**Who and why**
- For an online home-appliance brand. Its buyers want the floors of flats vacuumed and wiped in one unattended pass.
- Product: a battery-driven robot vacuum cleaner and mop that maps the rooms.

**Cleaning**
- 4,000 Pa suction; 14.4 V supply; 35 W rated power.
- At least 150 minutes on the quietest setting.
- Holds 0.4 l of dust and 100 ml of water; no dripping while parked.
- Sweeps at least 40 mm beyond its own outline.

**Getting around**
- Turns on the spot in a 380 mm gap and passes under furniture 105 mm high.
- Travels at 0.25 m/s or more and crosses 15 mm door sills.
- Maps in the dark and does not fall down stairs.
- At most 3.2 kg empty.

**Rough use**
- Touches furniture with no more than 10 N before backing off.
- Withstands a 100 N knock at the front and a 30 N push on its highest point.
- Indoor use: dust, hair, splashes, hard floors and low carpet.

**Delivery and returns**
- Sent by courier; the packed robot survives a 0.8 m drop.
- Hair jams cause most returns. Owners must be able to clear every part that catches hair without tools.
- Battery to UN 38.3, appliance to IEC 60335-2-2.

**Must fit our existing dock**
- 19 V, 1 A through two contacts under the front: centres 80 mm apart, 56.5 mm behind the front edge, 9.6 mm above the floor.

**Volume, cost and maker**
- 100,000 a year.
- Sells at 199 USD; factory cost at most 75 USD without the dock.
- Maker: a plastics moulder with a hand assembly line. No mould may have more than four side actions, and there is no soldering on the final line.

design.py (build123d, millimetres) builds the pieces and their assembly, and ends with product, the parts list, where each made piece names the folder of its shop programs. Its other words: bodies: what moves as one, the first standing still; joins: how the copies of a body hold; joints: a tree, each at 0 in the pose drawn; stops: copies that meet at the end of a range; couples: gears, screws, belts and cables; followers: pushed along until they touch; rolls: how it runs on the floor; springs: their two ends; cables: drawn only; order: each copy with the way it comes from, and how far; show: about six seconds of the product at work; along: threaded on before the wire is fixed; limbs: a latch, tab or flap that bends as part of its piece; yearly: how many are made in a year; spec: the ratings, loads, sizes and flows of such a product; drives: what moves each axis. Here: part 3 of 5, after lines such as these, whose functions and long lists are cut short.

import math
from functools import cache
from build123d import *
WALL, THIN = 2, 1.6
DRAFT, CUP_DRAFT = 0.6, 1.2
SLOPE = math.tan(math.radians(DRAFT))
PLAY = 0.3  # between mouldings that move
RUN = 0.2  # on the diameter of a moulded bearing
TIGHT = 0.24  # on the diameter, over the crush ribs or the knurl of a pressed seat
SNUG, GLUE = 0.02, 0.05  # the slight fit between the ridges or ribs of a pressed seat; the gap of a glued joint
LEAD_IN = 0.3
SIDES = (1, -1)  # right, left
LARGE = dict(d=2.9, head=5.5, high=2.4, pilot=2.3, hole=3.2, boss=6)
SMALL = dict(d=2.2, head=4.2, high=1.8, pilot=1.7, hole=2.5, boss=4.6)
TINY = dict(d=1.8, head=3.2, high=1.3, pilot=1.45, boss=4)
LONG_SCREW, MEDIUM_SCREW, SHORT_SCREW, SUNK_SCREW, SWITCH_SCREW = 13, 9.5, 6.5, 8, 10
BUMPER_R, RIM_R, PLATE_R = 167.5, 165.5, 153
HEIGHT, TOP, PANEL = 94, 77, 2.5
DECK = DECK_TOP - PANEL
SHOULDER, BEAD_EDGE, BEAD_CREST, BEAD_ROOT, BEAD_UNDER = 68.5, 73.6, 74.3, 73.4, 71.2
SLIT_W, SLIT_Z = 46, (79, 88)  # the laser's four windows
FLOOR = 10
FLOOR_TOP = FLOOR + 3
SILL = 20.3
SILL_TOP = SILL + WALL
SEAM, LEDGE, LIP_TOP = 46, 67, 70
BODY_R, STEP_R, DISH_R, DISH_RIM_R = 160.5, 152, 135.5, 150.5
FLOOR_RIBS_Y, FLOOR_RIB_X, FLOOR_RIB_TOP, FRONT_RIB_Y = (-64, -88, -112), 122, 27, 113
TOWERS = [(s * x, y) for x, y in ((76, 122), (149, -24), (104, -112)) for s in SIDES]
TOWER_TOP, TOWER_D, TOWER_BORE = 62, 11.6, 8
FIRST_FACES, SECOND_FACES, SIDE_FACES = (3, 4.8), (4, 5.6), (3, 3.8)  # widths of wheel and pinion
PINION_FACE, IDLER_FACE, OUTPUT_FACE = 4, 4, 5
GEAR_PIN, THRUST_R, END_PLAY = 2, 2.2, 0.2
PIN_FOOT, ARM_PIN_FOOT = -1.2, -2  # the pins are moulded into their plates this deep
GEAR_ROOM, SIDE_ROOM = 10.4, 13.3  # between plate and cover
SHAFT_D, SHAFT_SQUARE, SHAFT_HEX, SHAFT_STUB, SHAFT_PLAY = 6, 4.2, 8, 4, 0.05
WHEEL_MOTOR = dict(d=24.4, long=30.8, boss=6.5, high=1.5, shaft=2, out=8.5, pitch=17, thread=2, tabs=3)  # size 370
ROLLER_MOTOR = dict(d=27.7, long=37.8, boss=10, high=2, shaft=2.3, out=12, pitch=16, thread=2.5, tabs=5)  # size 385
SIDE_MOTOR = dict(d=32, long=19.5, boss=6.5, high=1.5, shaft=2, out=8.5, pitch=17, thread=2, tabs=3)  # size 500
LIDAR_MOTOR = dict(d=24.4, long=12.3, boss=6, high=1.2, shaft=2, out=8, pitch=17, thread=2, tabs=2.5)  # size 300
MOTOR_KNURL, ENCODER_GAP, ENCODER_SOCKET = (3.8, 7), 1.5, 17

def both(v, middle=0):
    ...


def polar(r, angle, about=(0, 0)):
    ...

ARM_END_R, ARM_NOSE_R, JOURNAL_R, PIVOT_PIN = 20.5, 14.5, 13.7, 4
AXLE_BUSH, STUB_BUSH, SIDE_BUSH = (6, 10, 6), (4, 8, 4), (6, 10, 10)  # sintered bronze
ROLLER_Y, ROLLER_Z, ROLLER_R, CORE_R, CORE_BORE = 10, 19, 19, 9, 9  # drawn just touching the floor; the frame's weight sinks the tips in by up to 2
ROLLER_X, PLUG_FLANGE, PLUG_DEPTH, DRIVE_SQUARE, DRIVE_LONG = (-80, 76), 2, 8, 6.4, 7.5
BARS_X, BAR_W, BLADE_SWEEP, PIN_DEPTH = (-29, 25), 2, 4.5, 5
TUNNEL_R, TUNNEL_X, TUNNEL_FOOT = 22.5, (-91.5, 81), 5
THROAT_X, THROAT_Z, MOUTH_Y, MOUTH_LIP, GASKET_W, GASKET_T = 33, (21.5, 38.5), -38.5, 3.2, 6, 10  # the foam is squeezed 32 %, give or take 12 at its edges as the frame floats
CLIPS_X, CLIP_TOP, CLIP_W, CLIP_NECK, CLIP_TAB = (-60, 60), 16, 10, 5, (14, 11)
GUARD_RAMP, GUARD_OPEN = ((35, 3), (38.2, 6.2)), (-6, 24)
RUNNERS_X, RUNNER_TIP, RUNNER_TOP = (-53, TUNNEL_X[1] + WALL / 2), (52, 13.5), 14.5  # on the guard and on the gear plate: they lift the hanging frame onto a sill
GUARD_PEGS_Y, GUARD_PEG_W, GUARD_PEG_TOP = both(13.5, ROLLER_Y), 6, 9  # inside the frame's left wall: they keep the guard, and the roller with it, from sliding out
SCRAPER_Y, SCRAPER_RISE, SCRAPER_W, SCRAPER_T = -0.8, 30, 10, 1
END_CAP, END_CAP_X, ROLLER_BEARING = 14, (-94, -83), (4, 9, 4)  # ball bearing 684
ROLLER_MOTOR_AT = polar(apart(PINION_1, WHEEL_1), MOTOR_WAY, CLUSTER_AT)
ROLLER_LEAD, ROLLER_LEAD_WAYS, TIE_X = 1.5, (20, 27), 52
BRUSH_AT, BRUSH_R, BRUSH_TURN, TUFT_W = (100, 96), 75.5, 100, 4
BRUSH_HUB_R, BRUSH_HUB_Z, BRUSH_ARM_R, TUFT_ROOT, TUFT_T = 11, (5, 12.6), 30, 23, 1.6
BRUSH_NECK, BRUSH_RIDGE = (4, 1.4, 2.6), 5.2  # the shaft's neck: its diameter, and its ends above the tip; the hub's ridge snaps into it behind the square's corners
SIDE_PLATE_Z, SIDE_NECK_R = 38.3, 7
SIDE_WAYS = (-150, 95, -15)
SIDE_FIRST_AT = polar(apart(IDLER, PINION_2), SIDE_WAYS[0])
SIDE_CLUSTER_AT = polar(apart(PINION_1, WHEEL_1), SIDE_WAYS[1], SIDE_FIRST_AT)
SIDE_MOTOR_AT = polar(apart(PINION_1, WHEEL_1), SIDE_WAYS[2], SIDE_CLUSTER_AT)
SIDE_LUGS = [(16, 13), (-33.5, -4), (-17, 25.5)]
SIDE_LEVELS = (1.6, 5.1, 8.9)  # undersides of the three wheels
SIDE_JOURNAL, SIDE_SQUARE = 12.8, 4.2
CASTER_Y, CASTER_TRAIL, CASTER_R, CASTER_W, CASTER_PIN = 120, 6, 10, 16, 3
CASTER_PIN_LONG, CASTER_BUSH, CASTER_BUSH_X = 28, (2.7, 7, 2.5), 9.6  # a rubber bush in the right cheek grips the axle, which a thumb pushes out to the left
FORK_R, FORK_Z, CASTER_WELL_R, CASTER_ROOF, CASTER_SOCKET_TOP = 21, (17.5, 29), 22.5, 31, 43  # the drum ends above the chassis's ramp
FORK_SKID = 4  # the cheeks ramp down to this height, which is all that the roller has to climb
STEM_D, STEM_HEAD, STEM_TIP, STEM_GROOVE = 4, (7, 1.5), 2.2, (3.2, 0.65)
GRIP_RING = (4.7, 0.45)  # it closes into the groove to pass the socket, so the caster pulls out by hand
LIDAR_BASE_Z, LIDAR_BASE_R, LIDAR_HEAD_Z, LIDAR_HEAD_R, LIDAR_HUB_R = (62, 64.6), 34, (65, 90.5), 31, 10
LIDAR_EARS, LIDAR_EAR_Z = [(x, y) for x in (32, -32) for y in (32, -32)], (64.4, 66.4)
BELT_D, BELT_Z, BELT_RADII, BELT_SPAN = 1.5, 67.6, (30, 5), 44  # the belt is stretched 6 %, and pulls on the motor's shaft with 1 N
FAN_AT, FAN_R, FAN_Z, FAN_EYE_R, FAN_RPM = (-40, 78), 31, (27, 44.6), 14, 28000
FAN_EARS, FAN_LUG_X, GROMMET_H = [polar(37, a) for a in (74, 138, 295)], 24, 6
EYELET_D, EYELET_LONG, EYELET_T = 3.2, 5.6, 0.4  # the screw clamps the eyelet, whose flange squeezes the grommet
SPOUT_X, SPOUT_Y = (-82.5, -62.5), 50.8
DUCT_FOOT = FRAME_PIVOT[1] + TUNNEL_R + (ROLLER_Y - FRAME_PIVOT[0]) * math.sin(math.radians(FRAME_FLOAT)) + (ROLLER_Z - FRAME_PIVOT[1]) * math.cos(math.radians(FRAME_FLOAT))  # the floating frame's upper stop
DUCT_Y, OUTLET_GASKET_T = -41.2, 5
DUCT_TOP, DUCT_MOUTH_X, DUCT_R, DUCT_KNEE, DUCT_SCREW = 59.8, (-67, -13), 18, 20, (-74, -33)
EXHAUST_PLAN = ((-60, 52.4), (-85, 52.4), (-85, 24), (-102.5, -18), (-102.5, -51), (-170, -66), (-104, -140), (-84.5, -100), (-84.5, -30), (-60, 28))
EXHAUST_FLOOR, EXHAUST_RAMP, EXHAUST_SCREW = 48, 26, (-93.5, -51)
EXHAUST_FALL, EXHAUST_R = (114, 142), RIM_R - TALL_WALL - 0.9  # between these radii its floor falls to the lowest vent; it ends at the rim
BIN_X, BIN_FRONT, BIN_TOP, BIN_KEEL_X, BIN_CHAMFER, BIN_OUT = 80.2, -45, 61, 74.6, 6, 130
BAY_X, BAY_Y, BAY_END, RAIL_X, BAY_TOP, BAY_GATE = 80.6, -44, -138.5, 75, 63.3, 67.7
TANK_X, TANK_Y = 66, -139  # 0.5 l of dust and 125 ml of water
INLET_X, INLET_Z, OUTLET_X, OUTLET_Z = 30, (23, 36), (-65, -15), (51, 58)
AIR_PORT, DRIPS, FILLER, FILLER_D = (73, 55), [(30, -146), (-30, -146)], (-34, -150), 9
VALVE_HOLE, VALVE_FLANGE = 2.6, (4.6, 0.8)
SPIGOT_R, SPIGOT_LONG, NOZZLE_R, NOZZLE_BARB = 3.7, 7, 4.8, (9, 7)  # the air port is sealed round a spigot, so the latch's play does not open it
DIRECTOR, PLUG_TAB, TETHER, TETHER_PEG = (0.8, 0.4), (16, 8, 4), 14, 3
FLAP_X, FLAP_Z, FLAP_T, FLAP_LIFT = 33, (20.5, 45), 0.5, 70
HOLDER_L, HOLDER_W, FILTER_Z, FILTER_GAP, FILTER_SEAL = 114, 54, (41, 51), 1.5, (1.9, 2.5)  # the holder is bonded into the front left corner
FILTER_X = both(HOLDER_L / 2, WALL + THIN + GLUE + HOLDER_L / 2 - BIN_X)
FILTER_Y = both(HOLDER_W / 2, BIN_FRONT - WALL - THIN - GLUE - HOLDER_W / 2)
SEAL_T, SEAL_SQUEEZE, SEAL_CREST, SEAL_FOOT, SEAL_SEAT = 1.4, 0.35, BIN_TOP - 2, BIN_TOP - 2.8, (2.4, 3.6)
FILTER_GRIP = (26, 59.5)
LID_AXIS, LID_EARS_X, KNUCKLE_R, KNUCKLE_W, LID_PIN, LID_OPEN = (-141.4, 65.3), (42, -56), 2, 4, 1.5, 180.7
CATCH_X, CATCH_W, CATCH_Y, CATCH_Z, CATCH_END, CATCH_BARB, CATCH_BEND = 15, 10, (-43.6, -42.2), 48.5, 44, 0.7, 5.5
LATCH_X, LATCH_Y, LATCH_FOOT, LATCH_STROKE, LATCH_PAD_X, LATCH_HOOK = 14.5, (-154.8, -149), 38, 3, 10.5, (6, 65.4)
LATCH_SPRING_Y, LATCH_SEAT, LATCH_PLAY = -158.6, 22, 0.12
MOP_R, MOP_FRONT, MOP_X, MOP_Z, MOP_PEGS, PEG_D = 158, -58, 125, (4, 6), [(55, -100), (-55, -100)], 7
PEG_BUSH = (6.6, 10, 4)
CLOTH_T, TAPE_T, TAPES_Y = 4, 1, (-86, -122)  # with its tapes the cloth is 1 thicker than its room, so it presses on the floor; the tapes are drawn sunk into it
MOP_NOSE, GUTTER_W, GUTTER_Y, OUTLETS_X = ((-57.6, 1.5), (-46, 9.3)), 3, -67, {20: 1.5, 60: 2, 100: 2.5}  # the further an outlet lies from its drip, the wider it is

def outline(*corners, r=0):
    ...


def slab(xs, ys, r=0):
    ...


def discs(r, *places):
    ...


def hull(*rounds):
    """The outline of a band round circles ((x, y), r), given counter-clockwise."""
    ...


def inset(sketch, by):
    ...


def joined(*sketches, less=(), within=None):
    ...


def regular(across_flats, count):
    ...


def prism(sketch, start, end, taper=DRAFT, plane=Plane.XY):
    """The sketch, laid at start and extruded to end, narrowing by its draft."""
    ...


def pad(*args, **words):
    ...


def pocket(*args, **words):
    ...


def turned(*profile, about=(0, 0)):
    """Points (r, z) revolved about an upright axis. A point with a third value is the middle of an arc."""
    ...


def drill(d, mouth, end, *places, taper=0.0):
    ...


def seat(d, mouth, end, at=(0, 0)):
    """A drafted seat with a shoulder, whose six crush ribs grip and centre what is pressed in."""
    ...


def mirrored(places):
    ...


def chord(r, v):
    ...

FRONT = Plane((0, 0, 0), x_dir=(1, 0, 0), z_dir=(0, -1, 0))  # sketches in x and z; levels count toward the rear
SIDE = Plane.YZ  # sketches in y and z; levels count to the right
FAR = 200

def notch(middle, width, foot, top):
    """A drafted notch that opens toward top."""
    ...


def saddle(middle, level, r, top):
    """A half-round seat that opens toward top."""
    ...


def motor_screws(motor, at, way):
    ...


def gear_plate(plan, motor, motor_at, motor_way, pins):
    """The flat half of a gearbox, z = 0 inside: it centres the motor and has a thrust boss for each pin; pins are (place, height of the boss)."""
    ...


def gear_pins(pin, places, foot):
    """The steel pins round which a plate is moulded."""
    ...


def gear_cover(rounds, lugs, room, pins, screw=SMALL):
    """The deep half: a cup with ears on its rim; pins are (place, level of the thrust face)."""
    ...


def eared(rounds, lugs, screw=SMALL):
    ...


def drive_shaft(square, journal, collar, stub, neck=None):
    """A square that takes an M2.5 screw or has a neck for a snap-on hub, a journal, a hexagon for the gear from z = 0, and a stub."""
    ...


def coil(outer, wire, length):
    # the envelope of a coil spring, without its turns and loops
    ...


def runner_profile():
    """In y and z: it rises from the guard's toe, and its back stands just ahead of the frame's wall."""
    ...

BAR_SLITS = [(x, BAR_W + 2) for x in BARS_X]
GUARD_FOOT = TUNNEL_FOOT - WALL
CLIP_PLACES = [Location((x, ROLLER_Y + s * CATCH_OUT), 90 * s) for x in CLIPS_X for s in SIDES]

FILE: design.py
SCRAPER = Plane((0, SCRAPER_Y, 0), x_dir=(1, 0, 0), z_dir=(0, *polar(1, 90 - SCRAPER_RISE)))  # it rises from the floor to the rear


def guard_clip():
    heel = CLIP_TOP + 0.03
    with BuildPart() as hook:
        pad(outline((0.1, GUARD_FOOT + 1), (1.7, GUARD_FOOT + 1), (1.5, CLIP_TOP + 3), (0.5, CLIP_TOP + 3), (-0.7, CLIP_TOP + 1), (-0.7, heel), (0.25, heel)), *both(CLIP_W), taper=0, plane=FRONT)
        add(prism(slab(both(4), both(CLIP_W / 2 - 1)), GUARD_FOOT, SEAM), mode=Mode.INTERSECT)
    return hook.part


def guard_runner():
    with BuildPart() as runner:
        pad(runner_profile(), *both(WALL, RUNNERS_X[0]), taper=0, plane=SIDE)
        add(prism(slab(both(WALL / 2, RUNNERS_X[0]), both(FAR)), GUARD_FOOT, SEAM), mode=Mode.INTERSECT)
    return runner.part


def make_roller_guard():
    """Each rear clip stands on a torsion bar, and tips off its catch when a fingertip pulls its tab with 6 N; the guard then swings off the front ones."""
    xs, (toe, tip) = (END_CAP_X[0] - 3.5, TUNNEL_X[1]), GUARD_RAMP
    with BuildPart() as guard:
        rear = ROLLER_Y - TUNNEL_R - 3.5
        pad(outline((rear + 0.5, GUARD_FOOT), toe, tip, (tip[0] - 1.3, tip[1]), (toe[0] + 0.9, TUNNEL_FOOT), (rear, TUNNEL_FOOT), (rear, GUARD_FOOT + 0.5)), *xs, taper=0, plane=SIDE)
        pocket(slab((TUNNEL_X[1] - 10, FAR), (ROLLER_Y + TUNNEL_R - 2, FAR)), 0, FLOOR, taper=0)  # clears the gearbox's boss as the guard swings
        edges = (ROLLER_X[0] - PLUG_FLANGE, *[v for x in BARS_X for v in both(BAR_W / 2, x)], ROLLER_X[1] + PLUG_FLANGE)
        for opening in zip(edges[::2], edges[1::2]):
            pocket(slab(opening, GUARD_OPEN), GUARD_FOOT, TUNNEL_FOOT, taper=0)
            pocket(slab(opening, (-SCRAPER_W - 1, 0)), 0, 2 * WALL, taper=0, plane=SCRAPER)
        with Locations(*CLIP_PLACES):
            add(guard_clip())
            pocket(slab((-1.6, 0.2), both(CLIP_W / 2 - 0.8)), GUARD_FOOT, TUNNEL_FOOT, taper=0)
        with Locations(*CLIP_PLACES[1::2]):
            pocket(slab((-1.6, 0.2), both(CLIP_W / 2 - 1 + CLIP_NECK)), GUARD_FOOT, TUNNEL_FOOT, taper=0)
            pad(joined(slab((1.8, 5), both(CLIP_W / 2 - 1)), slab((4, CLIP_TAB[1]), both(CLIP_TAB[0] / 2), 2)), GUARD_FOOT, TUNNEL_FOOT, taper=0)
        add(guard_runner())
        # a post under the end cap, and a stop behind it; the frame's left end lies between the stop and two pegs
        pad(slab((END_CAP_X[0] + 1.5, END_CAP_X[0] + 3.5), both(END_CAP / 2 - 1, ROLLER_Y)), TUNNEL_FOOT, ROLLER_Z - END_CAP / 2 - 0.1)
        pad(slab((END_CAP_X[0] - 2.2, END_CAP_X[0] - 0.15), both(END_CAP / 2 + WALL, ROLLER_Y)), TUNNEL_FOOT, ROLLER_Z)
        peg = TUNNEL_X[0] + WALL + RUN
        pad(joined(*[slab((peg, peg + WALL), both(GUARD_PEG_W / 2, y)) for y in GUARD_PEGS_Y]), TUNNEL_FOOT, GUARD_PEG_TOP)
        chamfer(guard.edges(Select.LAST).group_by(Axis.Z)[-1].group_by(Axis.X)[0], 2 * LEAD_IN)
    return guard.part


def make_scraper():
    with BuildPart() as scraper:
        pad(joined(slab(ROLLER_X, (-SCRAPER_W, 0), 1), less=[slab(both(w / 2, x), (-FAR, -3.8)) for x, w in BAR_SLITS]), 0, SCRAPER_T, taper=0)
    return scraper.part


# ---- Side brush
SIDE_PINS = [SIDE_CLUSTER_AT, SIDE_FIRST_AT]
SIDE_ROUNDS = [((0, 0), 15.3), (SIDE_MOTOR_AT, 14.6), (SIDE_CLUSTER_AT, 14.5), (SIDE_FIRST_AT, 14.5)]


def make_side_gear_plate():
    with BuildPart() as plate:
        gear_plate(eared(SIDE_ROUNDS, SIDE_LUGS, LARGE), SIDE_MOTOR, SIDE_MOTOR_AT, SIDE_WAYS[2], zip(SIDE_PINS, [z - END_PLAY for z in SIDE_LEVELS]))
        pocket(discs(LARGE["hole"] / 2, *SIDE_LUGS), -WALL, 0, taper=0)
        add(gear_pins(make_long_gear_pin(), SIDE_PINS, PIN_FOOT).solids(), mode=Mode.SUBTRACT)
    return plate.part


def make_side_gear_case():
    neck_end = SIDE_PLATE_Z - FLOOR_TOP
    with BuildPart() as case:
        gear_cover(SIDE_ROUNDS, SIDE_LUGS, SIDE_ROOM, [(SIDE_CLUSTER_AT, SIDE_LEVELS[0] + sum(SIDE_FACES) + END_PLAY), (SIDE_FIRST_AT, SIDE_LEVELS[1] + sum(FIRST_FACES) + END_PLAY)], LARGE)
        pad(discs(SIDE_NECK_R), SIDE_ROOM + WALL, neck_end)
        seat(SIDE_BUSH[1], SIDE_ROOM, SIDE_ROOM - END_PLAY + SIDE_BUSH[2])
        pocket(discs(SHAFT_D / 2 + 0.6), SIDE_ROOM, neck_end, taper=0)
    return case.part


def make_brush_shaft():
    return drive_shaft(SIDE_SQUARE, SIDE_JOURNAL, IDLER_FACE, 0, BRUSH_NECK)


BRUSH_SEAT = SIDE_PLATE_Z - SIDE_LEVELS[2] - IDLER_FACE - SIDE_JOURNAL - SIDE_SQUARE
TUFT_Z = BRUSH_HUB_Z[0] + 1.4


def make_tuft():
    knee = BRUSH_R * 0.62
    line = ((TUFT_ROOT, TUFT_Z), (BRUSH_ARM_R + 1, TUFT_Z), (knee, 0.4), (BRUSH_R, 0))
    with BuildPart() as tuft:
        pad(outline(*line, *[(x, z + TUFT_T) for x, z in line[::-1]]), *both(TUFT_W / 2), taper=0, plane=FRONT)
    return tuft.part

def make_brush_hub():
    low, high = BRUSH_HUB_Z
    with BuildPart() as hub:
        add(turned((0, BRUSH_SEAT - 1.3), (3, BRUSH_SEAT - 1.3), (3.2, low), (5.5, low), (BRUSH_HUB_R, low + 3.2), (BRUSH_HUB_R, low + 4.4), (5.2, low + 4.4), (5, high), (0, high)))  # its cone rides up on a sill
        with PolarLocations(0, 3):
            pad(outline((3.4, -4), (BRUSH_ARM_R, -TUFT_W / 2 - 1.2), (BRUSH_ARM_R, TUFT_W / 2 + 1.2), (3.4, 4)), low, TUFT_Z + TUFT_T + 1.2)
            add(make_tuft(), mode=Mode.SUBTRACT)
        pocket(regular(SHAFT_SQUARE + 0.12, 4), high, BRUSH_SEAT)
        foot, top = BRUSH_NECK[1:]  # the ridge fills the pocket's corners at the shaft's neck; the soft hub strips off its core
        pad(joined(regular(SHAFT_SQUARE + 0.4, 4), less=[discs(BRUSH_RIDGE / 2)]), BRUSH_SEAT + foot + 0.03, BRUSH_SEAT + top - 0.2, taper=0)
    return hub.part


# ---- Caster
def make_caster_fork():
    (low, top), knee = FORK_Z, chord(CASTER_R, CASTER_R - FORK_SKID) - CASTER_TRAIL  # the front ramp ends where the roller comes out of the cheeks
    with BuildPart() as fork:
        add(turned((0, top), (FORK_R - 2, top), (FORK_R - 0.2, top - 2), (FORK_R, low), (FORK_R - THIN, low), (FORK_R - THIN - 0.2, top - 2.6), (FORK_R - 2.8, top - WALL), (3.8, top - WALL), (3.7, top - 4), (0, top - 4)))
        pad(discs(3.8), top, CASTER_ROOF - END_PLAY, taper=0)
        for s in SIDES:
            inner = CASTER_W / 2 + 0.2
            pad(joined(slab((s * inner, s * (inner + 2.9)), both(FORK_R)), within=discs(FORK_R - 0.8)), top - WALL + 0.5, FORK_SKID - 1)
        pocket(outline((-FORK_R, 0), (FORK_R, 0), (FORK_R, low - 0.1), (knee, FORK_SKID), (-3 - CASTER_TRAIL, FORK_SKID), (-FORK_R, low - 0.1)), *both(FORK_R), taper=0, plane=SIDE)
        pocket(discs(STEM_D / 2), STEM_FOOT, CASTER_ROOF, taper=0)
        pocket(discs((CASTER_PIN + RUN / 2) / 2, (-CASTER_TRAIL, CASTER_R)), *both(CASTER_W / 2 + 4), taper=0, plane=SIDE)
        pocket(discs(CASTER_BUSH[1] / 2 - 0.1, (-CASTER_TRAIL, CASTER_R)), CASTER_W / 2 + 4, CASTER_BUSH_X, taper=0, plane=SIDE)
    return fork.part


def make_caster_roller():
    half, hub = CASTER_W / 2, CASTER_PIN / 2 + THIN
    side = lambda s: [(CASTER_R - 3.2, s * half), (CASTER_R - 3.4, s), (hub + 0.1, s), (hub, s * half), ((CASTER_PIN + RUN) / 2, s * half)]
    with BuildPart() as roller:
        add(turned((CASTER_R - 1.6, -half), (CASTER_R, 0, "arc"), (CASTER_R - 1.6, half), *side(1), *side(-1)[::-1]))
    return roller.part


STEM_FOOT = FORK_Z[1] - 4
STEM_LONG = CASTER_SOCKET_TOP + END_PLAY - STEM_FOOT


def make_caster_stem():
    r, (head, high), (groove, wide) = STEM_D / 2, STEM_HEAD, STEM_GROOVE
    with BuildPart() as stem:
        add(turned((0, -high), (head / 2, -high), (head / 2, 0), (r, 0), (r, STEM_LONG), (groove / 2, STEM_LONG), (groove / 2, STEM_LONG + wide), (r, STEM_LONG + wide), (r, STEM_LONG + STEM_TIP - LEAD_IN), (r - LEAD_IN, STEM_LONG + STEM_TIP), (0, STEM_LONG + STEM_TIP)))
    return stem.part


# ---- Air path
DUCT_FLANGE = 3


def duct_plan(less=0.0, past=0.0):
    (x0, x1), r = DUCT_MOUTH_X, DUCT_R - less
    with BuildSketch() as plan:
        with BuildLine():
            left, right = both(r, FAN_AT[0])
            Polyline((left, FAN_AT[1]), (left, DUCT_KNEE), (x0 + less, DUCT_Y + 4), (x0 + less, DUCT_Y - past), (x1 - less, DUCT_Y - past), (x1 - less, DUCT_Y + 4), (right, DUCT_KNEE), (right, FAN_AT[1]))
            ThreePointArc((right, FAN_AT[1]), (FAN_AT[0], FAN_AT[1] + r), (left, FAN_AT[1]))
        make_face()
    return plan.sketch


DUCT_EARS = [DUCT_SCREW, *[(x, FAN_AT[1]) for x in both(FAN_LUG_X, FAN_AT[0])]]
MOUTH_SPAN = (DUCT_MOUTH_X[0] - DUCT_FLANGE, DUCT_MOUTH_X[1] + DUCT_FLANGE)


def make_intake_duct():
    with BuildPart() as duct:
        pad(duct_plan(past=-0.5), DUCT_TOP, DUCT_FOOT)
        pad(slab(MOUTH_SPAN, (DUCT_Y, DUCT_Y + WALL)), DUCT_TOP, DUCT_FOOT - 1.5)
        pad(joined(discs(3.5, *DUCT_EARS), slab(both(FAN_LUG_X, FAN_AT[0]), both(3.5, FAN_AT[1])), slab((DUCT_SCREW[0], DUCT_MOUTH_X[0] + 3), both(3.5, DUCT_SCREW[1]))), DUCT_FOOT, DUCT_FOOT + WALL, taper=0)
        pocket(duct_plan(THIN, 2), DUCT_TOP, DUCT_FOOT + THIN)
        pocket(discs(FAN_EYE_R, FAN_AT), DUCT_FOOT, DUCT_FOOT + THIN, taper=0)
        pocket(discs(SMALL["hole"] / 2, *DUCT_EARS), DUCT_FOOT, DUCT_FOOT + WALL, taper=0)
    return duct.part


def make_duct_lid():
    with BuildPart() as lid:
        pad(duct_plan(), DUCT_TOP, DUCT_TOP + THIN, taper=0)
        pad(slab(MOUTH_SPAN, (DUCT_Y, DUCT_Y + WALL)), DUCT_TOP, BIN_TOP + 1.7, taper=0)
        pad(joined(duct_plan(THIN + 0.1, -3), less=[duct_plan(THIN + 1.2, 1)]), DUCT_TOP, DUCT_TOP - 1, taper=0)  # tongue that locates it for welding
    return lid.part


def exhaust_floor(lift):
    """All that lies under the duct's floor, which ramps up from the fan's spout and down again to the vents."""
    front, (inner, outer) = EXHAUST_PLAN[0][1], EXHAUST_FALL
    knee = front - THIN - (EXHAUST_FLOOR - EXHAUST_RAMP)
    with BuildPart() as ground:
        pad(outline((-FAR, 0), (FAR, 0), (FAR, EXHAUST_RAMP - 0.6 + lift), (front - 3.4, EXHAUST_RAMP - 0.6 + lift), (knee - 2.4 + lift * 0.4, EXHAUST_FLOOR + lift), (-FAR, EXHAUST_FLOOR + lift)), *both(FAR), taper=0, plane=SIDE)
        add(turned((inner + lift * 0.4, TOP), (inner + lift * 0.4, EXHAUST_FLOOR + lift), (outer + lift * 0.4, FLOOR_RIB_TOP + lift), (2 * FAR, FLOOR_RIB_TOP + lift), (2 * FAR, TOP)), mode=Mode.SUBTRACT)
    return ground.part


def exhaust_end(less=0.0):
    """All that lies beyond the duct's mouth, which follows the inside of the shell's rim."""
    step, under, r = STEP_R - WALL - PLAY - less, BEAD_UNDER - 0.2 - less, EXHAUST_R - less
    return turned((step, TOP), (step + 0.1, under), (RIM_R - 5 - less, under), (r, SHOULDER - less), (r + 0.7, FLOOR), (FAR, FLOOR), (FAR, TOP))


def make_exhaust_duct():
    """A trough from the fan to both left fields of vents. The deck closes it, and it rests on the floor's ribs."""
    front, top = EXHAUST_PLAN[0][1], DECK - 0.1
    with BuildPart() as room:
        pad(inset(outline(*EXHAUST_PLAN), THIN), top, FLOOR)
        add(exhaust_floor(THIN), mode=Mode.SUBTRACT)
    with BuildPart() as duct:
        pad(outline(*EXHAUST_PLAN), top, FLOOR)
        add(exhaust_floor(0), mode=Mode.SUBTRACT)
        add(room.part, mode=Mode.SUBTRACT)
        add(exhaust_end(), mode=Mode.SUBTRACT)
        pocket(slab((SPOUT_X[0] - 0.6, SPOUT_X[1] + 0.6), (front - THIN - 1.2, front + 1)), FLOOR, FAN_Z[1] + 0.2)
        drill(TOWER_D + RUN, FLOOR_RIB_TOP, FLOOR_RIB_TOP + THIN, TOWERS[-1])
        pocket(discs(SMALL["hole"] / 2, EXHAUST_SCREW), EXHAUST_FLOOR, EXHAUST_FLOOR + THIN, taper=0)
    return duct.part


def gasket(outer, inner, thick):
    with BuildPart() as ring:
        pad(joined(outer, less=[inner]), 0, thick, taper=0)
    return ring.part


INLET_GASKET = ((THROAT_X + MOUTH_LIP, (THROAT_Z[1] - THROAT_Z[0]) / 2 + MOUTH_LIP), (THROAT_X + MOUTH_LIP - GASKET_W, (THROAT_Z[1] - THROAT_Z[0]) / 2 + MOUTH_LIP - GASKET_W))  # half sizes, outside and inside
OUTLET_GASKET = ((28.5, 7), (25, 3.5))  # a narrow frame of open-cell foam, 5 kPa at its squeeze of 24 %, so that it loads the latch lightly
FAN_GASKET = (FAN_EYE_R + 4, FAN_EYE_R, 4)


def make_inlet_gasket():
    return gasket(*[slab(both(x), both(y), 3) for x, y in INLET_GASKET], GASKET_T)


def make_outlet_gasket():
    return gasket(*[slab(both(x), both(y), 3) for x, y in OUTLET_GASKET], OUTLET_GASKET_T)


def make_fan_gasket():
    return gasket(discs(FAN_GASKET[0]), discs(FAN_GASKET[1]), FAN_GASKET[2])


# ---- Container and mop
def bin_plan(less=0.0, xs=both(BIN_X), ys=(-FAR, BIN_FRONT), rear=RIM_R - PLAY):
    return joined(slab((xs[0] + less, xs[1] - less), (ys[0] + less, ys[1] - less), 3), within=discs(rear - less))


def dust_plan(less=0.0):
    return slab((WALL - BIN_X + less, TANK_X - less), (TANK_Y + less, BIN_FRONT - WALL - less), 3)


def tank_plan(less=0.0):
    """The water lies behind the dust and along its right side; the latch has a dry pocket in it."""
    dust, latch = slab((-FAR, TANK_X + WALL + less), (TANK_Y - WALL - less, 0)), slab(both(LATCH_X + WALL + PLAY + less), (-FAR, LATCH_Y[1] + WALL + PLAY + less))
    return joined(slab(both(BIN_X - WALL - less), (-FAR, BIN_FRONT - WALL - less), 3), less=[dust, latch], within=discs(RIM_R - PLAY - WALL - less))


def bin_skin(less):
    """The container's outside, or its inside one wall further in: a keel runs between the rails."""
    rear = RIM_R - PLAY - less
    with BuildPart() as skin:
        pad(bin_plan(less), BIN_TOP, SILL_TOP + less)
        pad(bin_plan(less + 0.45, both(BIN_KEEL_X + 0.45)), SILL_TOP + less, FLOOR + less)
        add(turned((rear - 2 * BIN_CHAMFER, FLOOR + less), (rear - 2 * BIN_CHAMFER, 0), (FAR, 0), (FAR, SILL + less), (rear, SILL + less)), mode=Mode.SUBTRACT)
    return skin.part


def bin_ports():
    """Inlet, outlet and the air valve's hole."""
    return [prism(plan, -BIN_FRONT - 0.2, -BIN_FRONT + 4.2, taper=1, plane=FRONT)[0] for plan in (slab(both(INLET_X), INLET_Z, 3), slab(OUTLET_X, OUTLET_Z, 3), discs(VALVE_HOLE / 2, AIR_PORT))]


LATCH_MIDDLE = sum(LATCH_Y) / 2
AIR_FACE = BIN_FRONT - (BIN_TOP - AIR_PORT[1]) * SLOPE


@cache
def make_container():
    with BuildPart() as rooms:
        pad(dust_plan(), BIN_TOP, FLOOR, taper=DRAFT - 0.05)
        pad(tank_plan(), BIN_TOP, FLOOR, taper=DRAFT - 0.05)
        pad(slab(both(LATCH_X + PLAY), (-FAR, LATCH_Y[1] + 0.45)), BIN_TOP, FLOOR)
        add(bin_skin(WALL - 0.05), mode=Mode.INTERSECT)
        for s in SIDES:  # guides behind the latch
            pocket(slab((s * (LATCH_PAD_X + 0.1), s * (LATCH_X + 1.5)), (LATCH_Y[0] - 2.3, LATCH_Y[0] + 0.15)), FLOOR, BIN_TOP)
        pocket(slab(both(1.3), (-FAR, LATCH_SPRING_Y + 2.6)), FLOOR, LATCH_SEAT)  # the latch spring's seat
    with BuildPart() as box:
        add(bin_skin(0))
        add(rooms.part, mode=Mode.SUBTRACT)
        pocket(notch(0, 2 * (LATCH_PAD_X + PLAY), LATCH_FOOT - LATCH_STROKE, TOP), RIM_R - 4, RIM_R + 1, taper=0, plane=FRONT)  # finger opening; its sill is the latch's stop
        pad(slab(both(0.7), both(1.3, LATCH_SPRING_Y)), LATCH_SEAT, LATCH_SEAT + 3)
        with Locations(REARWARD(AIR_PORT[0], AIR_FACE, AIR_PORT[1])):
            r, bore_r = SPIGOT_R, VALVE_FLANGE[0] / 2 + 0.1
            add(turned((0, 0.5), (r, 0.5), (r - 0.1, 0.6 - SPIGOT_LONG), (r - 0.4, -SPIGOT_LONG), (bore_r + 0.08, -SPIGOT_LONG), (bore_r, 0), (0, 0)))
            add(turned((0, -1), (bore_r, -1), (bore_r, 0), (0, 0)), mode=Mode.SUBTRACT)
        nib = CATCH_Y[0] - PLAY  # the lid's catch hooks under it
        pad(outline((BIN_FRONT - 1, CATCH_Z + 0.08), (nib, CATCH_Z + 0.1), (nib, CATCH_Z + 0.8), (BIN_FRONT - 1, CATCH_Z + 4.6)), *both(CATCH_W / 2, CATCH_X), taper=0, plane=SIDE)
        add(bin_ports(), mode=Mode.SUBTRACT)
        pocket(discs(VALVE_HOLE / 2, *DRIPS), FLOOR, FLOOR + WALL, taper=0)
        pad(discs(PEG_BUSH[1] / 2 + THIN, *MOP_PEGS), FLOOR + 1, FLOOR + PEG_BUSH[2] + WALL)
        drill(PEG_BUSH[1] + GLUE, FLOOR, FLOOR + PEG_BUSH[2], *MOP_PEGS)
    return box.part


LID_SPLIT = (TANK_X + RUN, TANK_Y - RUN)
LID_LUGS_X = [x + s * (KNUCKLE_W + RUN) for x, s in zip(LID_EARS_X, SIDES)]


def knuckle(profile, x):
    """A lug of the lid's hinge, with drafted sides."""
    with BuildPart() as lug:
        pad(profile, *both(KNUCKLE_W, x), taper=0, plane=SIDE)
        add(prism(slab(both(KNUCKLE_W / 2, x), both(FAR)), BIN_TOP, TOP), mode=Mode.INTERSECT)
    return lug.part


def make_tank_cover():
    top, rear, land = BIN_TOP + WALL, RIM_R - PLAY, -(WALL + RUN) / 2
    slot = (BIN_TOP - LATCH_FOOT) * SLOPE - LATCH_PLAY
    with BuildPart() as cover:
        pad(joined(bin_plan(), less=[slab((-FAR, LID_SPLIT[0]), (LID_SPLIT[1], 0))]), BIN_TOP, top)
        pad(joined(tank_plan(0.1), less=[tank_plan(1.3)]), BIN_TOP, BIN_TOP - 1.2, taper=0)  # tongue that locates it for welding
        pad(joined(tank_plan(land - DIRECTOR[0] / 2), less=[tank_plan(land + DIRECTOR[0] / 2)]), BIN_TOP, BIN_TOP - DIRECTOR[1], taper=35)  # energy director, which melts into the rim
        pad(joined(bin_plan(), less=[discs(rear - THIN)]), BIN_TOP, BAY_GATE - 0.4)  # this rim fills the shell's opening
        pad(discs(FILLER_D / 2 + THIN, FILLER), BIN_TOP, BIN_TOP - 1.4, taper=0)
        drill(FILLER_D, top, BIN_TOP - 1.4, FILLER)
        pad(discs(TETHER_PEG / 2, (FILLER[0] + TETHER, FILLER[1])), top, top + 2.5, taper=0)
        pocket(slab(both(LATCH_HOOK[0] + RUN), (LATCH_Y[0] + slot, LATCH_Y[1] - slot)), BIN_TOP, top, taper=0)
        for x in LID_LUGS_X:
            add(knuckle(saddle(*LID_AXIS, KNUCKLE_R, top - 0.5), x))
            pocket(discs((LID_PIN - SNUG) / 2, LID_AXIS), *both(KNUCKLE_W, x), taper=0, plane=SIDE)
    return cover.part


def make_fill_plug():
    """Its flange lies on the cover, z = 0. A raised tab pulls it, and a strap keeps it on its peg."""
    r, thick, (long, wide, high) = FILLER_D / 2, 1.3, PLUG_TAB
    with BuildPart() as plug:
        add(turned((0, 0), (r - 1.5, 0), (r - 1.4, -4.4), (r - 0.4, -4.4), (r + 0.2, -3.4), (r + 0.2, 0), (r + 1.5, 0), (r + 1.5, thick), (0, thick)))
        pad(outline((-r, 0), (-r, thick), (-r - 2, thick), (5 - long, high), (-long, high), (-long, high - thick), (4.4 - long, high - thick), (-r - 2.6, 0)), *both(wide / 2), taper=0, plane=FRONT)
        pad(joined(slab((r, TETHER), both(1.5)), discs(TETHER_PEG / 2 + THIN, (TETHER, 0)), less=[discs(TETHER_PEG / 2 - 0.2, (TETHER, 0))]), 0, thick, taper=0)
    return plug.part


def filter_plan(less=0.0):
    return slab((FILTER_X[0] + less, FILTER_X[1] - less), (FILTER_Y[0] + less, FILTER_Y[1] - less), 3 - less / 2)


def holder_corner(more=0.0):
    return slab((-FAR, FILTER_X[1] + THIN + more), (FILTER_Y[0] - THIN - more, 0), 3 + THIN + more)


def dirty_plan(less=0.0):
    """The opening beside the filter holder, through which the dust is tipped out."""
    return joined(dust_plan(less), less=[holder_corner(less)])


def make_dust_lid():
    top, (y, z), (back, face) = BIN_TOP + WALL, LID_AXIS, CATCH_Y
    ear = joined(discs(KNUCKLE_R, LID_AXIS), outline((y, z - KNUCKLE_R), (TANK_Y, z - KNUCKLE_R), (TANK_Y, top - 0.5), (TANK_Y + 7, top - 0.5), (y + 0.8, z + 1.8)))
    barb = back - PLAY - CATCH_BARB
    with BuildPart() as lid:
        pad(joined(slab((-BIN_X, TANK_X), (TANK_Y, BIN_FRONT), 3), slab(both(CATCH_W / 2 + 2, CATCH_X), (BIN_FRONT - 1, face))), BIN_TOP, top, taper=0)
        for plan in (dirty_plan, filter_plan):  # each lip is stretched round one of these ribs
            pad(joined(plan(SEAL_SEAT[0]), less=[plan(SEAL_SEAT[1])]), BIN_TOP, BIN_TOP - THIN, taper=0)
        posts = [slab((x + s * SEAL_SEAT[0], x + s * SEAL_SEAT[1]), both(3, v)) for x, s in zip(FILTER_X, SIDES) for v in both(15, sum(FILTER_Y) / 2)]
        pad(joined(*posts), BIN_TOP - THIN, FILTER_Z[1] + 0.1)  # they hold the filter down against the suction
        for x in LID_EARS_X:
            add(knuckle(ear, x))
            pocket(discs((LID_PIN + RUN) / 2, LID_AXIS), *both(KNUCKLE_W, x), taper=0, plane=SIDE)
        # the catch: an arm, its barb under a window, and a lip that a fingertip lifts with 4 N
        pad(slab(both(CATCH_W / 2, CATCH_X), CATCH_Y), BIN_TOP, CATCH_END)
        pad(outline((back + 0.5, CATCH_Z), (barb, CATCH_Z), (barb, CATCH_Z - 0.6), (back + 0.5, CATCH_Z - 3.6)), *both(3, CATCH_X), taper=0, plane=SIDE)
        pad(outline((face - 0.5, CATCH_END), (face + 3, CATCH_END), (face + 3, CATCH_END + 1.4), (face + 0.2, CATCH_END + 1.4), (face, top), (face - 0.5, top)), *both(CATCH_W / 2 - 0.5, CATCH_X), taper=0, plane=SIDE)
        pocket(slab(both(3.3, CATCH_X), (BIN_FRONT, back + 0.3)), top, CATCH_Z)
    return lid.part


def make_inlet_flap():
    """The air stream lifts it at 25 Pa; without suction it lies over the inlet."""
    with BuildPart() as flap:
        pad(slab(both(FLAP_X), FLAP_Z, 2), 0, FLAP_T, taper=0)
    return flap.part


def lip_seal(plan):
    """A flared lip under the lid that plugs the opening plan(0), with a lead-in and a foot that hugs the lid's rib."""
    flare = math.degrees(math.atan(SEAL_SQUEEZE / (BIN_TOP - SEAL_CREST)))
    with BuildPart() as seal:
        pad(plan(-SEAL_SQUEEZE), SEAL_CREST, BIN_TOP, taper=flare)
        pad(plan(-SEAL_SQUEEZE), SEAL_CREST, SEAL_FOOT, taper=30)
        pocket(plan(SEAL_T - SEAL_SQUEEZE - 0.15), SEAL_FOOT, BIN_TOP, taper=flare)
        pad(joined(plan(SEAL_T / 2), less=[plan(SEAL_SEAT[0])]), BIN_TOP, BIN_TOP - 1, taper=0)
    return seal.part


def make_dust_lip():
    return lip_seal(dirty_plan)


def make_filter_lip():
    return lip_seal(filter_plan)


FLAP_Y = BIN_FRONT - WALL - (BIN_TOP - FLAP_Z[1]) * SLOPE - GLUE


def make_filter_holder():
    low = FILTER_Z[0]
    with BuildPart() as holder:
        pad(joined(holder_corner(), within=dust_plan(GLUE)), BIN_TOP, low - THIN, taper=DRAFT - 0.05)
        pocket(filter_plan(), BIN_TOP, low)
        pocket(joined(filter_plan(FILTER_GAP + 2), less=[slab(both(1.5, sum(FILTER_X) / 2), both(FAR))]), low, low - THIN, taper=0)
        add(bin_ports()[1], mode=Mode.SUBTRACT)
        pocket(slab(both(FLAP_X + PLAY), (FLAP_Y - FLAP_T - 0.12, 0)), low - THIN, FLAP_Z[1] + 0.1)  # this rebate traps the flap's upper margin
    return holder.part


def make_filter_seal():
    return gasket(filter_plan(FILTER_GAP - FILTER_SEAL[0]), filter_plan(FILTER_GAP), FILTER_SEAL[1])


def make_latch():
    """A ribbed slider. Its hook has a ramp of 27 degrees, and a fingertip has 18 above its pad."""
    (y0, y1), (half, top) = LATCH_Y, LATCH_HOOK
    section = lambda wide, ribs: joined(slab(both(wide), (y0, y0 + 2.3)), *[slab(both(0.9, x), (y0 + 1, y1)) for x in ribs])
    with BuildPart() as latch:
        pad(section(half + 0.2, (0, *both(half - 0.7))), LATCH_FOOT, top)
        pad(section(LATCH_X, both(LATCH_X - 0.9)), LATCH_FOOT, BIN_TOP)
        pocket(outline((y0 + 0.8, top), (y1, top - (y1 - y0 - 0.8) * math.tan(math.radians(27))), (y1, top)), *both(LATCH_X), taper=0, plane=SIDE)
        pad(slab(both(LATCH_PAD_X), (1.2 - RIM_R, y0 + 1), 1), LATCH_FOOT, LATCH_FOOT + WALL, taper=0)
        pad(slab(both(LATCH_PAD_X - 1.5), (1.4 - RIM_R, 1.4 + THIN - RIM_R)), LATCH_FOOT + WALL, LATCH_FOOT + WALL + 3)  # the fingertip pulls the container out by this lip
        guide = LATCH_SPRING[0] / 2 + 0.25  # this cup keeps the spring straight
        pad(joined(discs(guide + 1.3, (0, LATCH_SPRING_Y)), less=[discs(guide, (0, LATCH_SPRING_Y))]), LATCH_FOOT, LATCH_FOOT - 9)
    return latch.part


LATCH_SPRING, LATCH_COILS, LATCH_FREE = (4, 0.4, LATCH_FOOT - LATCH_SEAT), 12, 22


def make_latch_spring():
    return coil(*LATCH_SPRING)


def mop_plan(less=0.0):
    with BuildSketch() as plan:
        add(joined(slab(both(MOP_X - less), (-FAR, MOP_FRONT - less)), within=discs(MOP_R - less)))
        fillet(plan.vertices(), 8)
    return plan.sketch


def gutters(more=0.0):
    """Each drip runs forward, and along the cloth's leading edge to three outlets."""
    half, ends = GUTTER_W / 2 + more, (min(OUTLETS_X), max(OUTLETS_X))
    runs = [slab(both(half, x), (y, GUTTER_Y)) for x, y in DRIPS] + [slab((s * (ends[0] - half - 1), s * (ends[1] + half + 1)), both(half, GUTTER_Y)) for s in SIDES]
    return joined(*runs, discs(VALVE_FLANGE[0] / 2 + PLAY + more, *DRIPS))


def make_mop_plate():
    (low, high), (toe, tip) = MOP_Z, MOP_NOSE
    with BuildPart() as plate:
        pad(mop_plan(2), low, high, taper=0)
        pad(joined(mop_plan(2), gutters(1.4), less=[joined(mop_plan(3.4), less=[gutters(1.4)]), gutters()]), high, high + 3, taper=0)
        pad(joined(*[slab(both(BIN_KEEL_X - 8), both(0.7, y)) for y in (-76, -130)], less=[gutters(0.7)]), high, FLOOR)  # ribs that bear on the container
        with BuildPart(mode=Mode.PRIVATE) as nose:  # a ski ahead of the cloth lifts the mop over a sill
            pad(outline(toe, (toe[0] + 1, toe[1]), (tip[0], tip[1] - 0.6), tip, (tip[0] - 2.2, tip[1]), (toe[0] + 3.2, high - 0.6), (MOP_FRONT - 11, high - 0.6), (MOP_FRONT - 11, low), (toe[0], low)), *both(MOP_X), taper=0, plane=SIDE)
            add(prism(slab(both(MOP_X - 2.5), (MOP_FRONT - 12, 0)), 0, FLOOR), mode=Mode.INTERSECT)
        add(nose.part)
        tip = FLOOR + PEG_BUSH[2] - RUN
        with Locations(*MOP_PEGS):
            add(turned((0, high), (PEG_D / 2, high), (PEG_D / 2, tip - 0.6), (PEG_D / 2 - 0.6, tip), (0, tip)))
        pocket(discs(PEG_D / 2 - THIN, *MOP_PEGS), low, tip - THIN)
        for x, d in OUTLETS_X.items():
            pocket(discs(d / 2, *mirrored([(x, GUTTER_Y)])), high, low, taper=0)
    return plate.part


def make_mop_cloth():
    with BuildPart() as cloth:
        pad(mop_plan(), 0, CLOTH_T, taper=0)
    return cloth.part


# ---- Bought parts, drawn to their outside sizes
def block(xs, ys, zs, r=0, mode=Mode.ADD):
    add(prism(slab(xs, ys, r), *zs, taper=0), mode=mode)


def rod(d, zs, *places, mode=Mode.ADD):
    add(prism(discs(d / 2, *places), *zs, taper=0), mode=mode)


def pan_screw(d, long, head, high, tip, point):
    with BuildPart() as screw:
        add(turned((0, -long), (tip / 2, -long), (d / 2, point - long), (d / 2, 0), (head / 2, 0), (head / 2, high * 0.55), (head * 0.33, high), (0, high)))
        cross_recess(head, high)
    return screw.part


def cross_recess(head, top):
    with PolarLocations(0, 2, 0, 180):
        block(both(head * 0.27), both(head * 0.06), (top, top - head * 0.22), mode=Mode.SUBTRACT)


def tapping_screw(size, long):
    return pan_screw(size["d"], long, size["head"], size["high"], size["d"] / 5, size["d"] * 0.8)


def make_large_screw():
    return tapping_screw(LARGE, MEDIUM_SCREW)


def make_long_screw():
    return tapping_screw(LARGE, LONG_SCREW)


def make_switch_screw():
    return tapping_screw(TINY, SWITCH_SCREW)


def make_small_screw():
    return tapping_screw(SMALL, SHORT_SCREW)


def make_medium_screw():
    return tapping_screw(SMALL, MEDIUM_SCREW)


def make_fan_screw():
    return tapping_screw(SMALL, LONG_SCREW)


def make_sunk_screw():
    d, head = SMALL["d"], SMALL["head"]
    with BuildPart() as screw:
        add(turned((0, -SUNK_SCREW), (0.2, -SUNK_SCREW), (d / 2, 1.7 - SUNK_SCREW), (d / 2, -0.2 - (head - d) / 2), (head / 2, -0.2), (head / 2, 0), (0, 0)))
        cross_recess(head, 0)
    return screw.part


def make_m2_screw():
    return pan_screw(2, 4, 4, 1.6, 1.5, 0.25)


def make_m25_screw():
    return pan_screw(2.5, 5, 5, 2.1, 1.9, 0.3)


def dowel(d, long):
    with BuildPart() as pin:
        rod(d, (0, long))
        chamfer(pin.edges().filter_by(GeomType.CIRCLE), d / 10)
    return pin.part


def make_gear_pin():
    return dowel(GEAR_PIN, 14)


def make_long_gear_pin():
    return dowel(GEAR_PIN, 16)


def make_pivot_pin():
    return dowel(PIVOT_PIN, 8)


def make_roller_pin():
    return dowel(ROLLER_BEARING[0], 12)


def make_caster_axle():
    return dowel(CASTER_PIN, CASTER_PIN_LONG)


def make_caster_bush():
    return sleeve(*CASTER_BUSH)


def make_lid_pin():
    with BuildPart() as pin:
        add(dowel(LID_PIN, 2 * KNUCKLE_W))
        knurl(LID_PIN, (KNUCKLE_W + 1, 2 * KNUCKLE_W - 0.4))
    return pin.part


def sleeve(inner, outer, long, edge=0.2):
    with BuildPart() as ring:
        pad(joined(discs(outer / 2), less=[discs(inner / 2)]), 0, long, taper=0)
        chamfer(ring.edges().filter_by(GeomType.CIRCLE).sort_by(SortBy.RADIUS)[-2:], edge)
    return ring.part


def make_axle_bush():
    return sleeve(*AXLE_BUSH)


def make_stub_bush():
    return sleeve(*STUB_BUSH)


def make_side_bush():
    return sleeve(*SIDE_BUSH)


def make_bearing_inner_ring():
    return sleeve(ROLLER_BEARING[0], 5.6, ROLLER_BEARING[2], 0.05)


def make_bearing_outer_ring():
    return sleeve(5.7, *ROLLER_BEARING[1:])


def make_stem_clip():
    outer, wire = GRIP_RING
    with BuildPart() as clip:
        Torus((outer - wire) / 2, wire / 2, major_angle=300, align=None)
    return clip.part


def can(motor, tail=False):
    """A brushed motor: its face on z = 0, the can below it, the screws along x."""
    r, long = motor["d"] / 2, motor["long"]
    with BuildPart() as case:
        add(turned((0, motor["high"]), (motor["boss"] / 2, motor["high"]), (motor["boss"] / 2, 0), (r - 0.7, 0), (r, -0.7), (r, 2.5 - long), (r - 0.5, 2.5 - long), (r - 0.5, -long), (3, -long), (3, -long - 1), (0, -long - 1)))
        for y in both(r * 0.66):
            block(both(1.2), both(0.2, y), (-long, -long - motor["tabs"]))
        rod(motor["shaft"] + 0.04, (motor["high"], -long - 1 if tail else -3), mode=Mode.SUBTRACT)
        rod(motor["thread"], (0, -4), *[(x, 0) for x in both(motor["pitch"] / 2)], mode=Mode.SUBTRACT)
    return case.part


def knurl(d, zs):
    """A straight knurl, raised on a pin of diameter d."""
    pad(outline(*[polar((d + TIGHT) / 2 - k % 2 * TIGHT, 18 * k) for k in range(20)]), *zs, taper=0)


def spindle(motor, back=2.9):
    with BuildPart() as shaft:
        rod(motor["shaft"], (-back, motor["out"]))
        chamfer(shaft.edges().sort_by(Axis.Z)[-1], 0.2)
        knurl(motor["shaft"], MOTOR_KNURL)
    return shaft.part


ENCODER_Z = -WHEEL_MOTOR["long"] - ENCODER_GAP


def make_wheel_motor():
    return can(WHEEL_MOTOR, tail=True)


def make_wheel_motor_shaft():
    return spindle(WHEEL_MOTOR, 5 - ENCODER_Z)


def make_encoder_board():
    r = WHEEL_MOTOR["d"] / 2
    with BuildPart() as board:
        pad(joined(discs(r - 0.5), slab((0, ENCODER_SOCKET - 5), both(7.5), 1), less=[discs(1.6), *[slab(both(1.22), both(0.22, y)) for y in both(r * 0.66)]]), 0, -1.2, taper=0)
        block((ENCODER_SOCKET - 7.5, ENCODER_SOCKET - 2), both(7), (-1.2, -5.2))  # socket and plug
        with PolarLocations(7.4, 2, 140, 160):
            block(both(0.8), both(2), (-1.2, -4.4))  # Hall sensors
    return board.part


def make_encoder_magnet():
    return sleeve(WHEEL_MOTOR["shaft"] + SNUG, 12, 2.5)


def make_roller_motor():
    return can(ROLLER_MOTOR)


def make_roller_motor_shaft():
    return spindle(ROLLER_MOTOR)


ROLLER_CAN = (ROLLER_Y + ROLLER_MOTOR_AT[0], ROLLER_Z + ROLLER_MOTOR_AT[1])
ROLLER_LEADS = [polar((ROLLER_MOTOR["d"] + ROLLER_LEAD) / 2 + 0.05, a, ROLLER_CAN) for a in ROLLER_LEAD_WAYS]


def make_cable_tie():
    """Holds the roller motor's leads on its can, so that the frame's float does not bend their solder joints."""
    loop = lambda more: hull((ROLLER_CAN, ROLLER_MOTOR["d"] / 2 + more), *[(at, ROLLER_LEAD / 2 + more + 0.05) for at in ROLLER_LEADS])
    with BuildPart() as tie:
        pad(joined(loop(1), less=[loop(0)]), *both(1.25, TIE_X), taper=0, plane=SIDE)
    return tie.part


def make_side_motor():
    return can(SIDE_MOTOR)


def make_side_motor_shaft():
    return spindle(SIDE_MOTOR)


def make_lidar_motor():
    return can(LIDAR_MOTOR)


def make_lidar_motor_shaft():
    return spindle(LIDAR_MOTOR)


def belt_groove(r):
    return (r + 0.7, BELT_Z - 1), (r - BELT_D / 2, BELT_Z - 0.35), (r - BELT_D / 2, BELT_Z + 0.35), (r + 0.7, BELT_Z + 1)


def make_lidar_base():
    low, high = LIDAR_BASE_Z
    with BuildPart() as base:
        pad(hull(((0, 0), LIDAR_BASE_R), ((0, -BELT_SPAN), 13)), low, high, taper=0)
        pad(joined(*[hull(((x * 0.72, y * 0.72), 4.5), ((x, y), 3.6)) for x, y in LIDAR_EARS], less=[discs(LIDAR_HEAD_R + 1.5), discs(SMALL["hole"] / 2, *LIDAR_EARS)]), *LIDAR_EAR_Z, taper=0)
        add(turned((0, high), (LIDAR_HUB_R, high), (LIDAR_HUB_R, 72), (LIDAR_HUB_R + 1, 72), (LIDAR_HUB_R + 1, 74), (0, 74)))  # bearing and power coil
        block((-15.5, -3.5), (6, 12), (low, low - 5))  # socket and plug
        rod(LIDAR_MOTOR["boss"] + 0.1, (low, high), (0, -BELT_SPAN), mode=Mode.SUBTRACT)
        screws = motor_screws(LIDAR_MOTOR, (0, -BELT_SPAN), 90)
        rod(2.2, (low, high), *screws, mode=Mode.SUBTRACT)
        rod(4.4, (low + WALL, high), *screws, mode=Mode.SUBTRACT)
    return base.part

def make_lidar_head():
    (low, high), r, hub = LIDAR_HEAD_Z, LIDAR_HEAD_R, LIDAR_HUB_R + 0.04
    with BuildPart() as head:
        add(turned((0, 74.1), (hub + 1, 74.1), (hub + 1, 71.9), (hub, 71.9), (hub, low), (r - 0.3, low), *belt_groove(BELT_RADII[0]), (r, 70), (r, high - 2), (r - 2, high), (0, high)))
        pocket(slab(both(18), (SLIT_Z[0] + 0.5, SLIT_Z[1] - 0.5), 2), -r, -22, taper=0, plane=FRONT)
        for x, d in ((-11, 6), (10, 8)):  # laser and camera
            pad(discs(d / 2, (x, sum(SLIT_Z) / 2)), -22, -26, taper=0, plane=FRONT)
    return head.part


def make_lidar_pulley():
    r = BELT_RADII[1]
    with BuildPart() as pulley:
        add(turned((0, BELT_Z - 1.8), (r + 0.7, BELT_Z - 1.8), *belt_groove(r), (r + 0.7, BELT_Z + 1.8), (0, BELT_Z + 1.8)))
        rod(LIDAR_MOTOR["shaft"] - SNUG, both(2, BELT_Z), mode=Mode.SUBTRACT)
    return pulley.part


def make_lidar_belt():
    path = hull(((0, 0), BELT_RADII[0]), ((0, -BELT_SPAN), BELT_RADII[1])).wire()
    with BuildPart() as belt:
        with BuildSketch(Plane(path @ 0, z_dir=path % 0)) as cord:
            Circle(BELT_D / 2)
        sweep(cord.sketch, path)
    return belt.part


def make_fan_case():
    (low, high), xs = FAN_Z, [x - FAN_AT[0] for x in SPOUT_X]
    spout = SPOUT_Y - FAN_AT[1]
    scroll = lambda less, end: joined(hull(((0, 0), FAN_R - less), ((xs[0] + 20, -3), 20 - less)), slab((xs[0] + less, xs[1] - less), (end, -3)))
    lugs = [(x, 0) for x in both(FAN_LUG_X)]
    with BuildPart() as case:
        pad(scroll(0, spout), low, high, taper=0)
        pad(joined(*[hull(((x * 0.7, y * 0.7), 6), ((x, y), 4.6)) for x, y in FAN_EARS], less=[discs(2.25, *FAN_EARS)]), low, low + WALL, taper=0)
        rod(32, (low, low - 10))  # motor and its driver
        block((-22, -14), both(5), (low, low - 5))
        rod(SMALL["boss"] + 1, (high, DUCT_FOOT), *lugs)
        pocket(scroll(1.4, spout - 1), low + 1.4, high - 2.4, taper=0)
        rod(2 * FAN_EYE_R, (high - 3, high), mode=Mode.SUBTRACT)
        rod(3.04, (low + 1.4, low - 8), mode=Mode.SUBTRACT)
        rod(SMALL["pilot"], (DUCT_FOOT, high - 2.2), *lugs, mode=Mode.SUBTRACT)
    return case.part


def make_impeller():
    low, high, r = FAN_Z[0] + 1.6, FAN_Z[1] - 3, FAN_R - 6
    with BuildPart() as wheel:
        add(turned((0, low - 8), (1.5, low - 8), (1.5, low), (r, low), (r, low + 1), (6, low + 1.5), (2, low + 6), (0, low + 6)))
        add(turned((FAN_EYE_R, high), (FAN_EYE_R, high - 1), (r, high - 3), (r, high - 2)))
        with PolarLocations(0, 9):
            pad(outline(polar(11, 0), polar(r - 0.5, 42), polar(r - 0.5, 45), polar(11, 7)), low + 0.5, high - 1.5, taper=0)
    return wheel.part


def make_fan_grommet():
    flange = (GROMMET_H - WALL) / 2
    with BuildPart() as grommet:
        add(turned((EYELET_D / 2, 0), (3.5, 0), (3.5, flange), (2.25, flange), (2.25, flange + WALL), (3.5, flange + WALL), (3.5, GROMMET_H), (EYELET_D / 2, GROMMET_H)))
    return grommet.part


def make_fan_eyelet():
    r, top = EYELET_D / 2, EYELET_LONG + EYELET_T
    with BuildPart() as eyelet:
        add(turned((r - EYELET_T, 0), (r, 0), (r, EYELET_LONG), (3.25, EYELET_LONG), (3.25, top), (r - EYELET_T, top)))
    return eyelet.part


def make_filter():
    (x0, x1), (y0, y1), (low, high) = FILTER_X, FILTER_Y, FILTER_Z
    count, rim = 26, FILTER_GAP + 2
    fold = [(x0 + rim + (x1 - x0 - 2 * rim) * k / (2 * count), low + 0.6 if k % 2 else high - 1.8) for k in range(2 * count + 1)]
    with BuildPart() as cassette:
        pad(joined(filter_plan(FILTER_GAP), less=[filter_plan(rim + 0.5)]), low, high, taper=0)
        pad(outline(*fold, *[(x, z + 1.4) for x, z in fold[::-1]]), -y0 - rim, -y1 + rim, taper=0, plane=FRONT)
        (wide, top), x, y = FILTER_GRIP, (x0 + x1) / 2, (y0 + y1) / 2
        block((x0 + rim, x1 - rim), both(1, y), (high - 3, high))  # a spine with a beaded tab to pinch
        block(both(wide / 2, x), both(0.8, y), (high, top))
        block(both(wide / 2, x), both(1.6, y), (top - 1.6, top))
    return cassette.part


def make_slit_valve():
    """Snaps into a wall from z = 0. It stays shut under the tank's own head of 0.5 kPa, and opens to the pump."""
    (flange, thick), stem = VALVE_FLANGE, VALVE_HOLE / 2 + 0.15
    with BuildPart() as valve:  # the slit is drawn as an open bore
        add(turned((0.6, -thick), (flange / 2, -thick), (flange / 2, 0), (stem, 0), (stem, WALL), (stem + 0.4, WALL), (1, WALL + 2), (0.6, WALL + 2)))
    return valve.part


def make_peg_bush():
    return sleeve(*PEG_BUSH)


def make_mop_tape():
    with BuildPart() as tape:
        block(both(85), both(10), (0, TAPE_T), 2)
    return tape.part
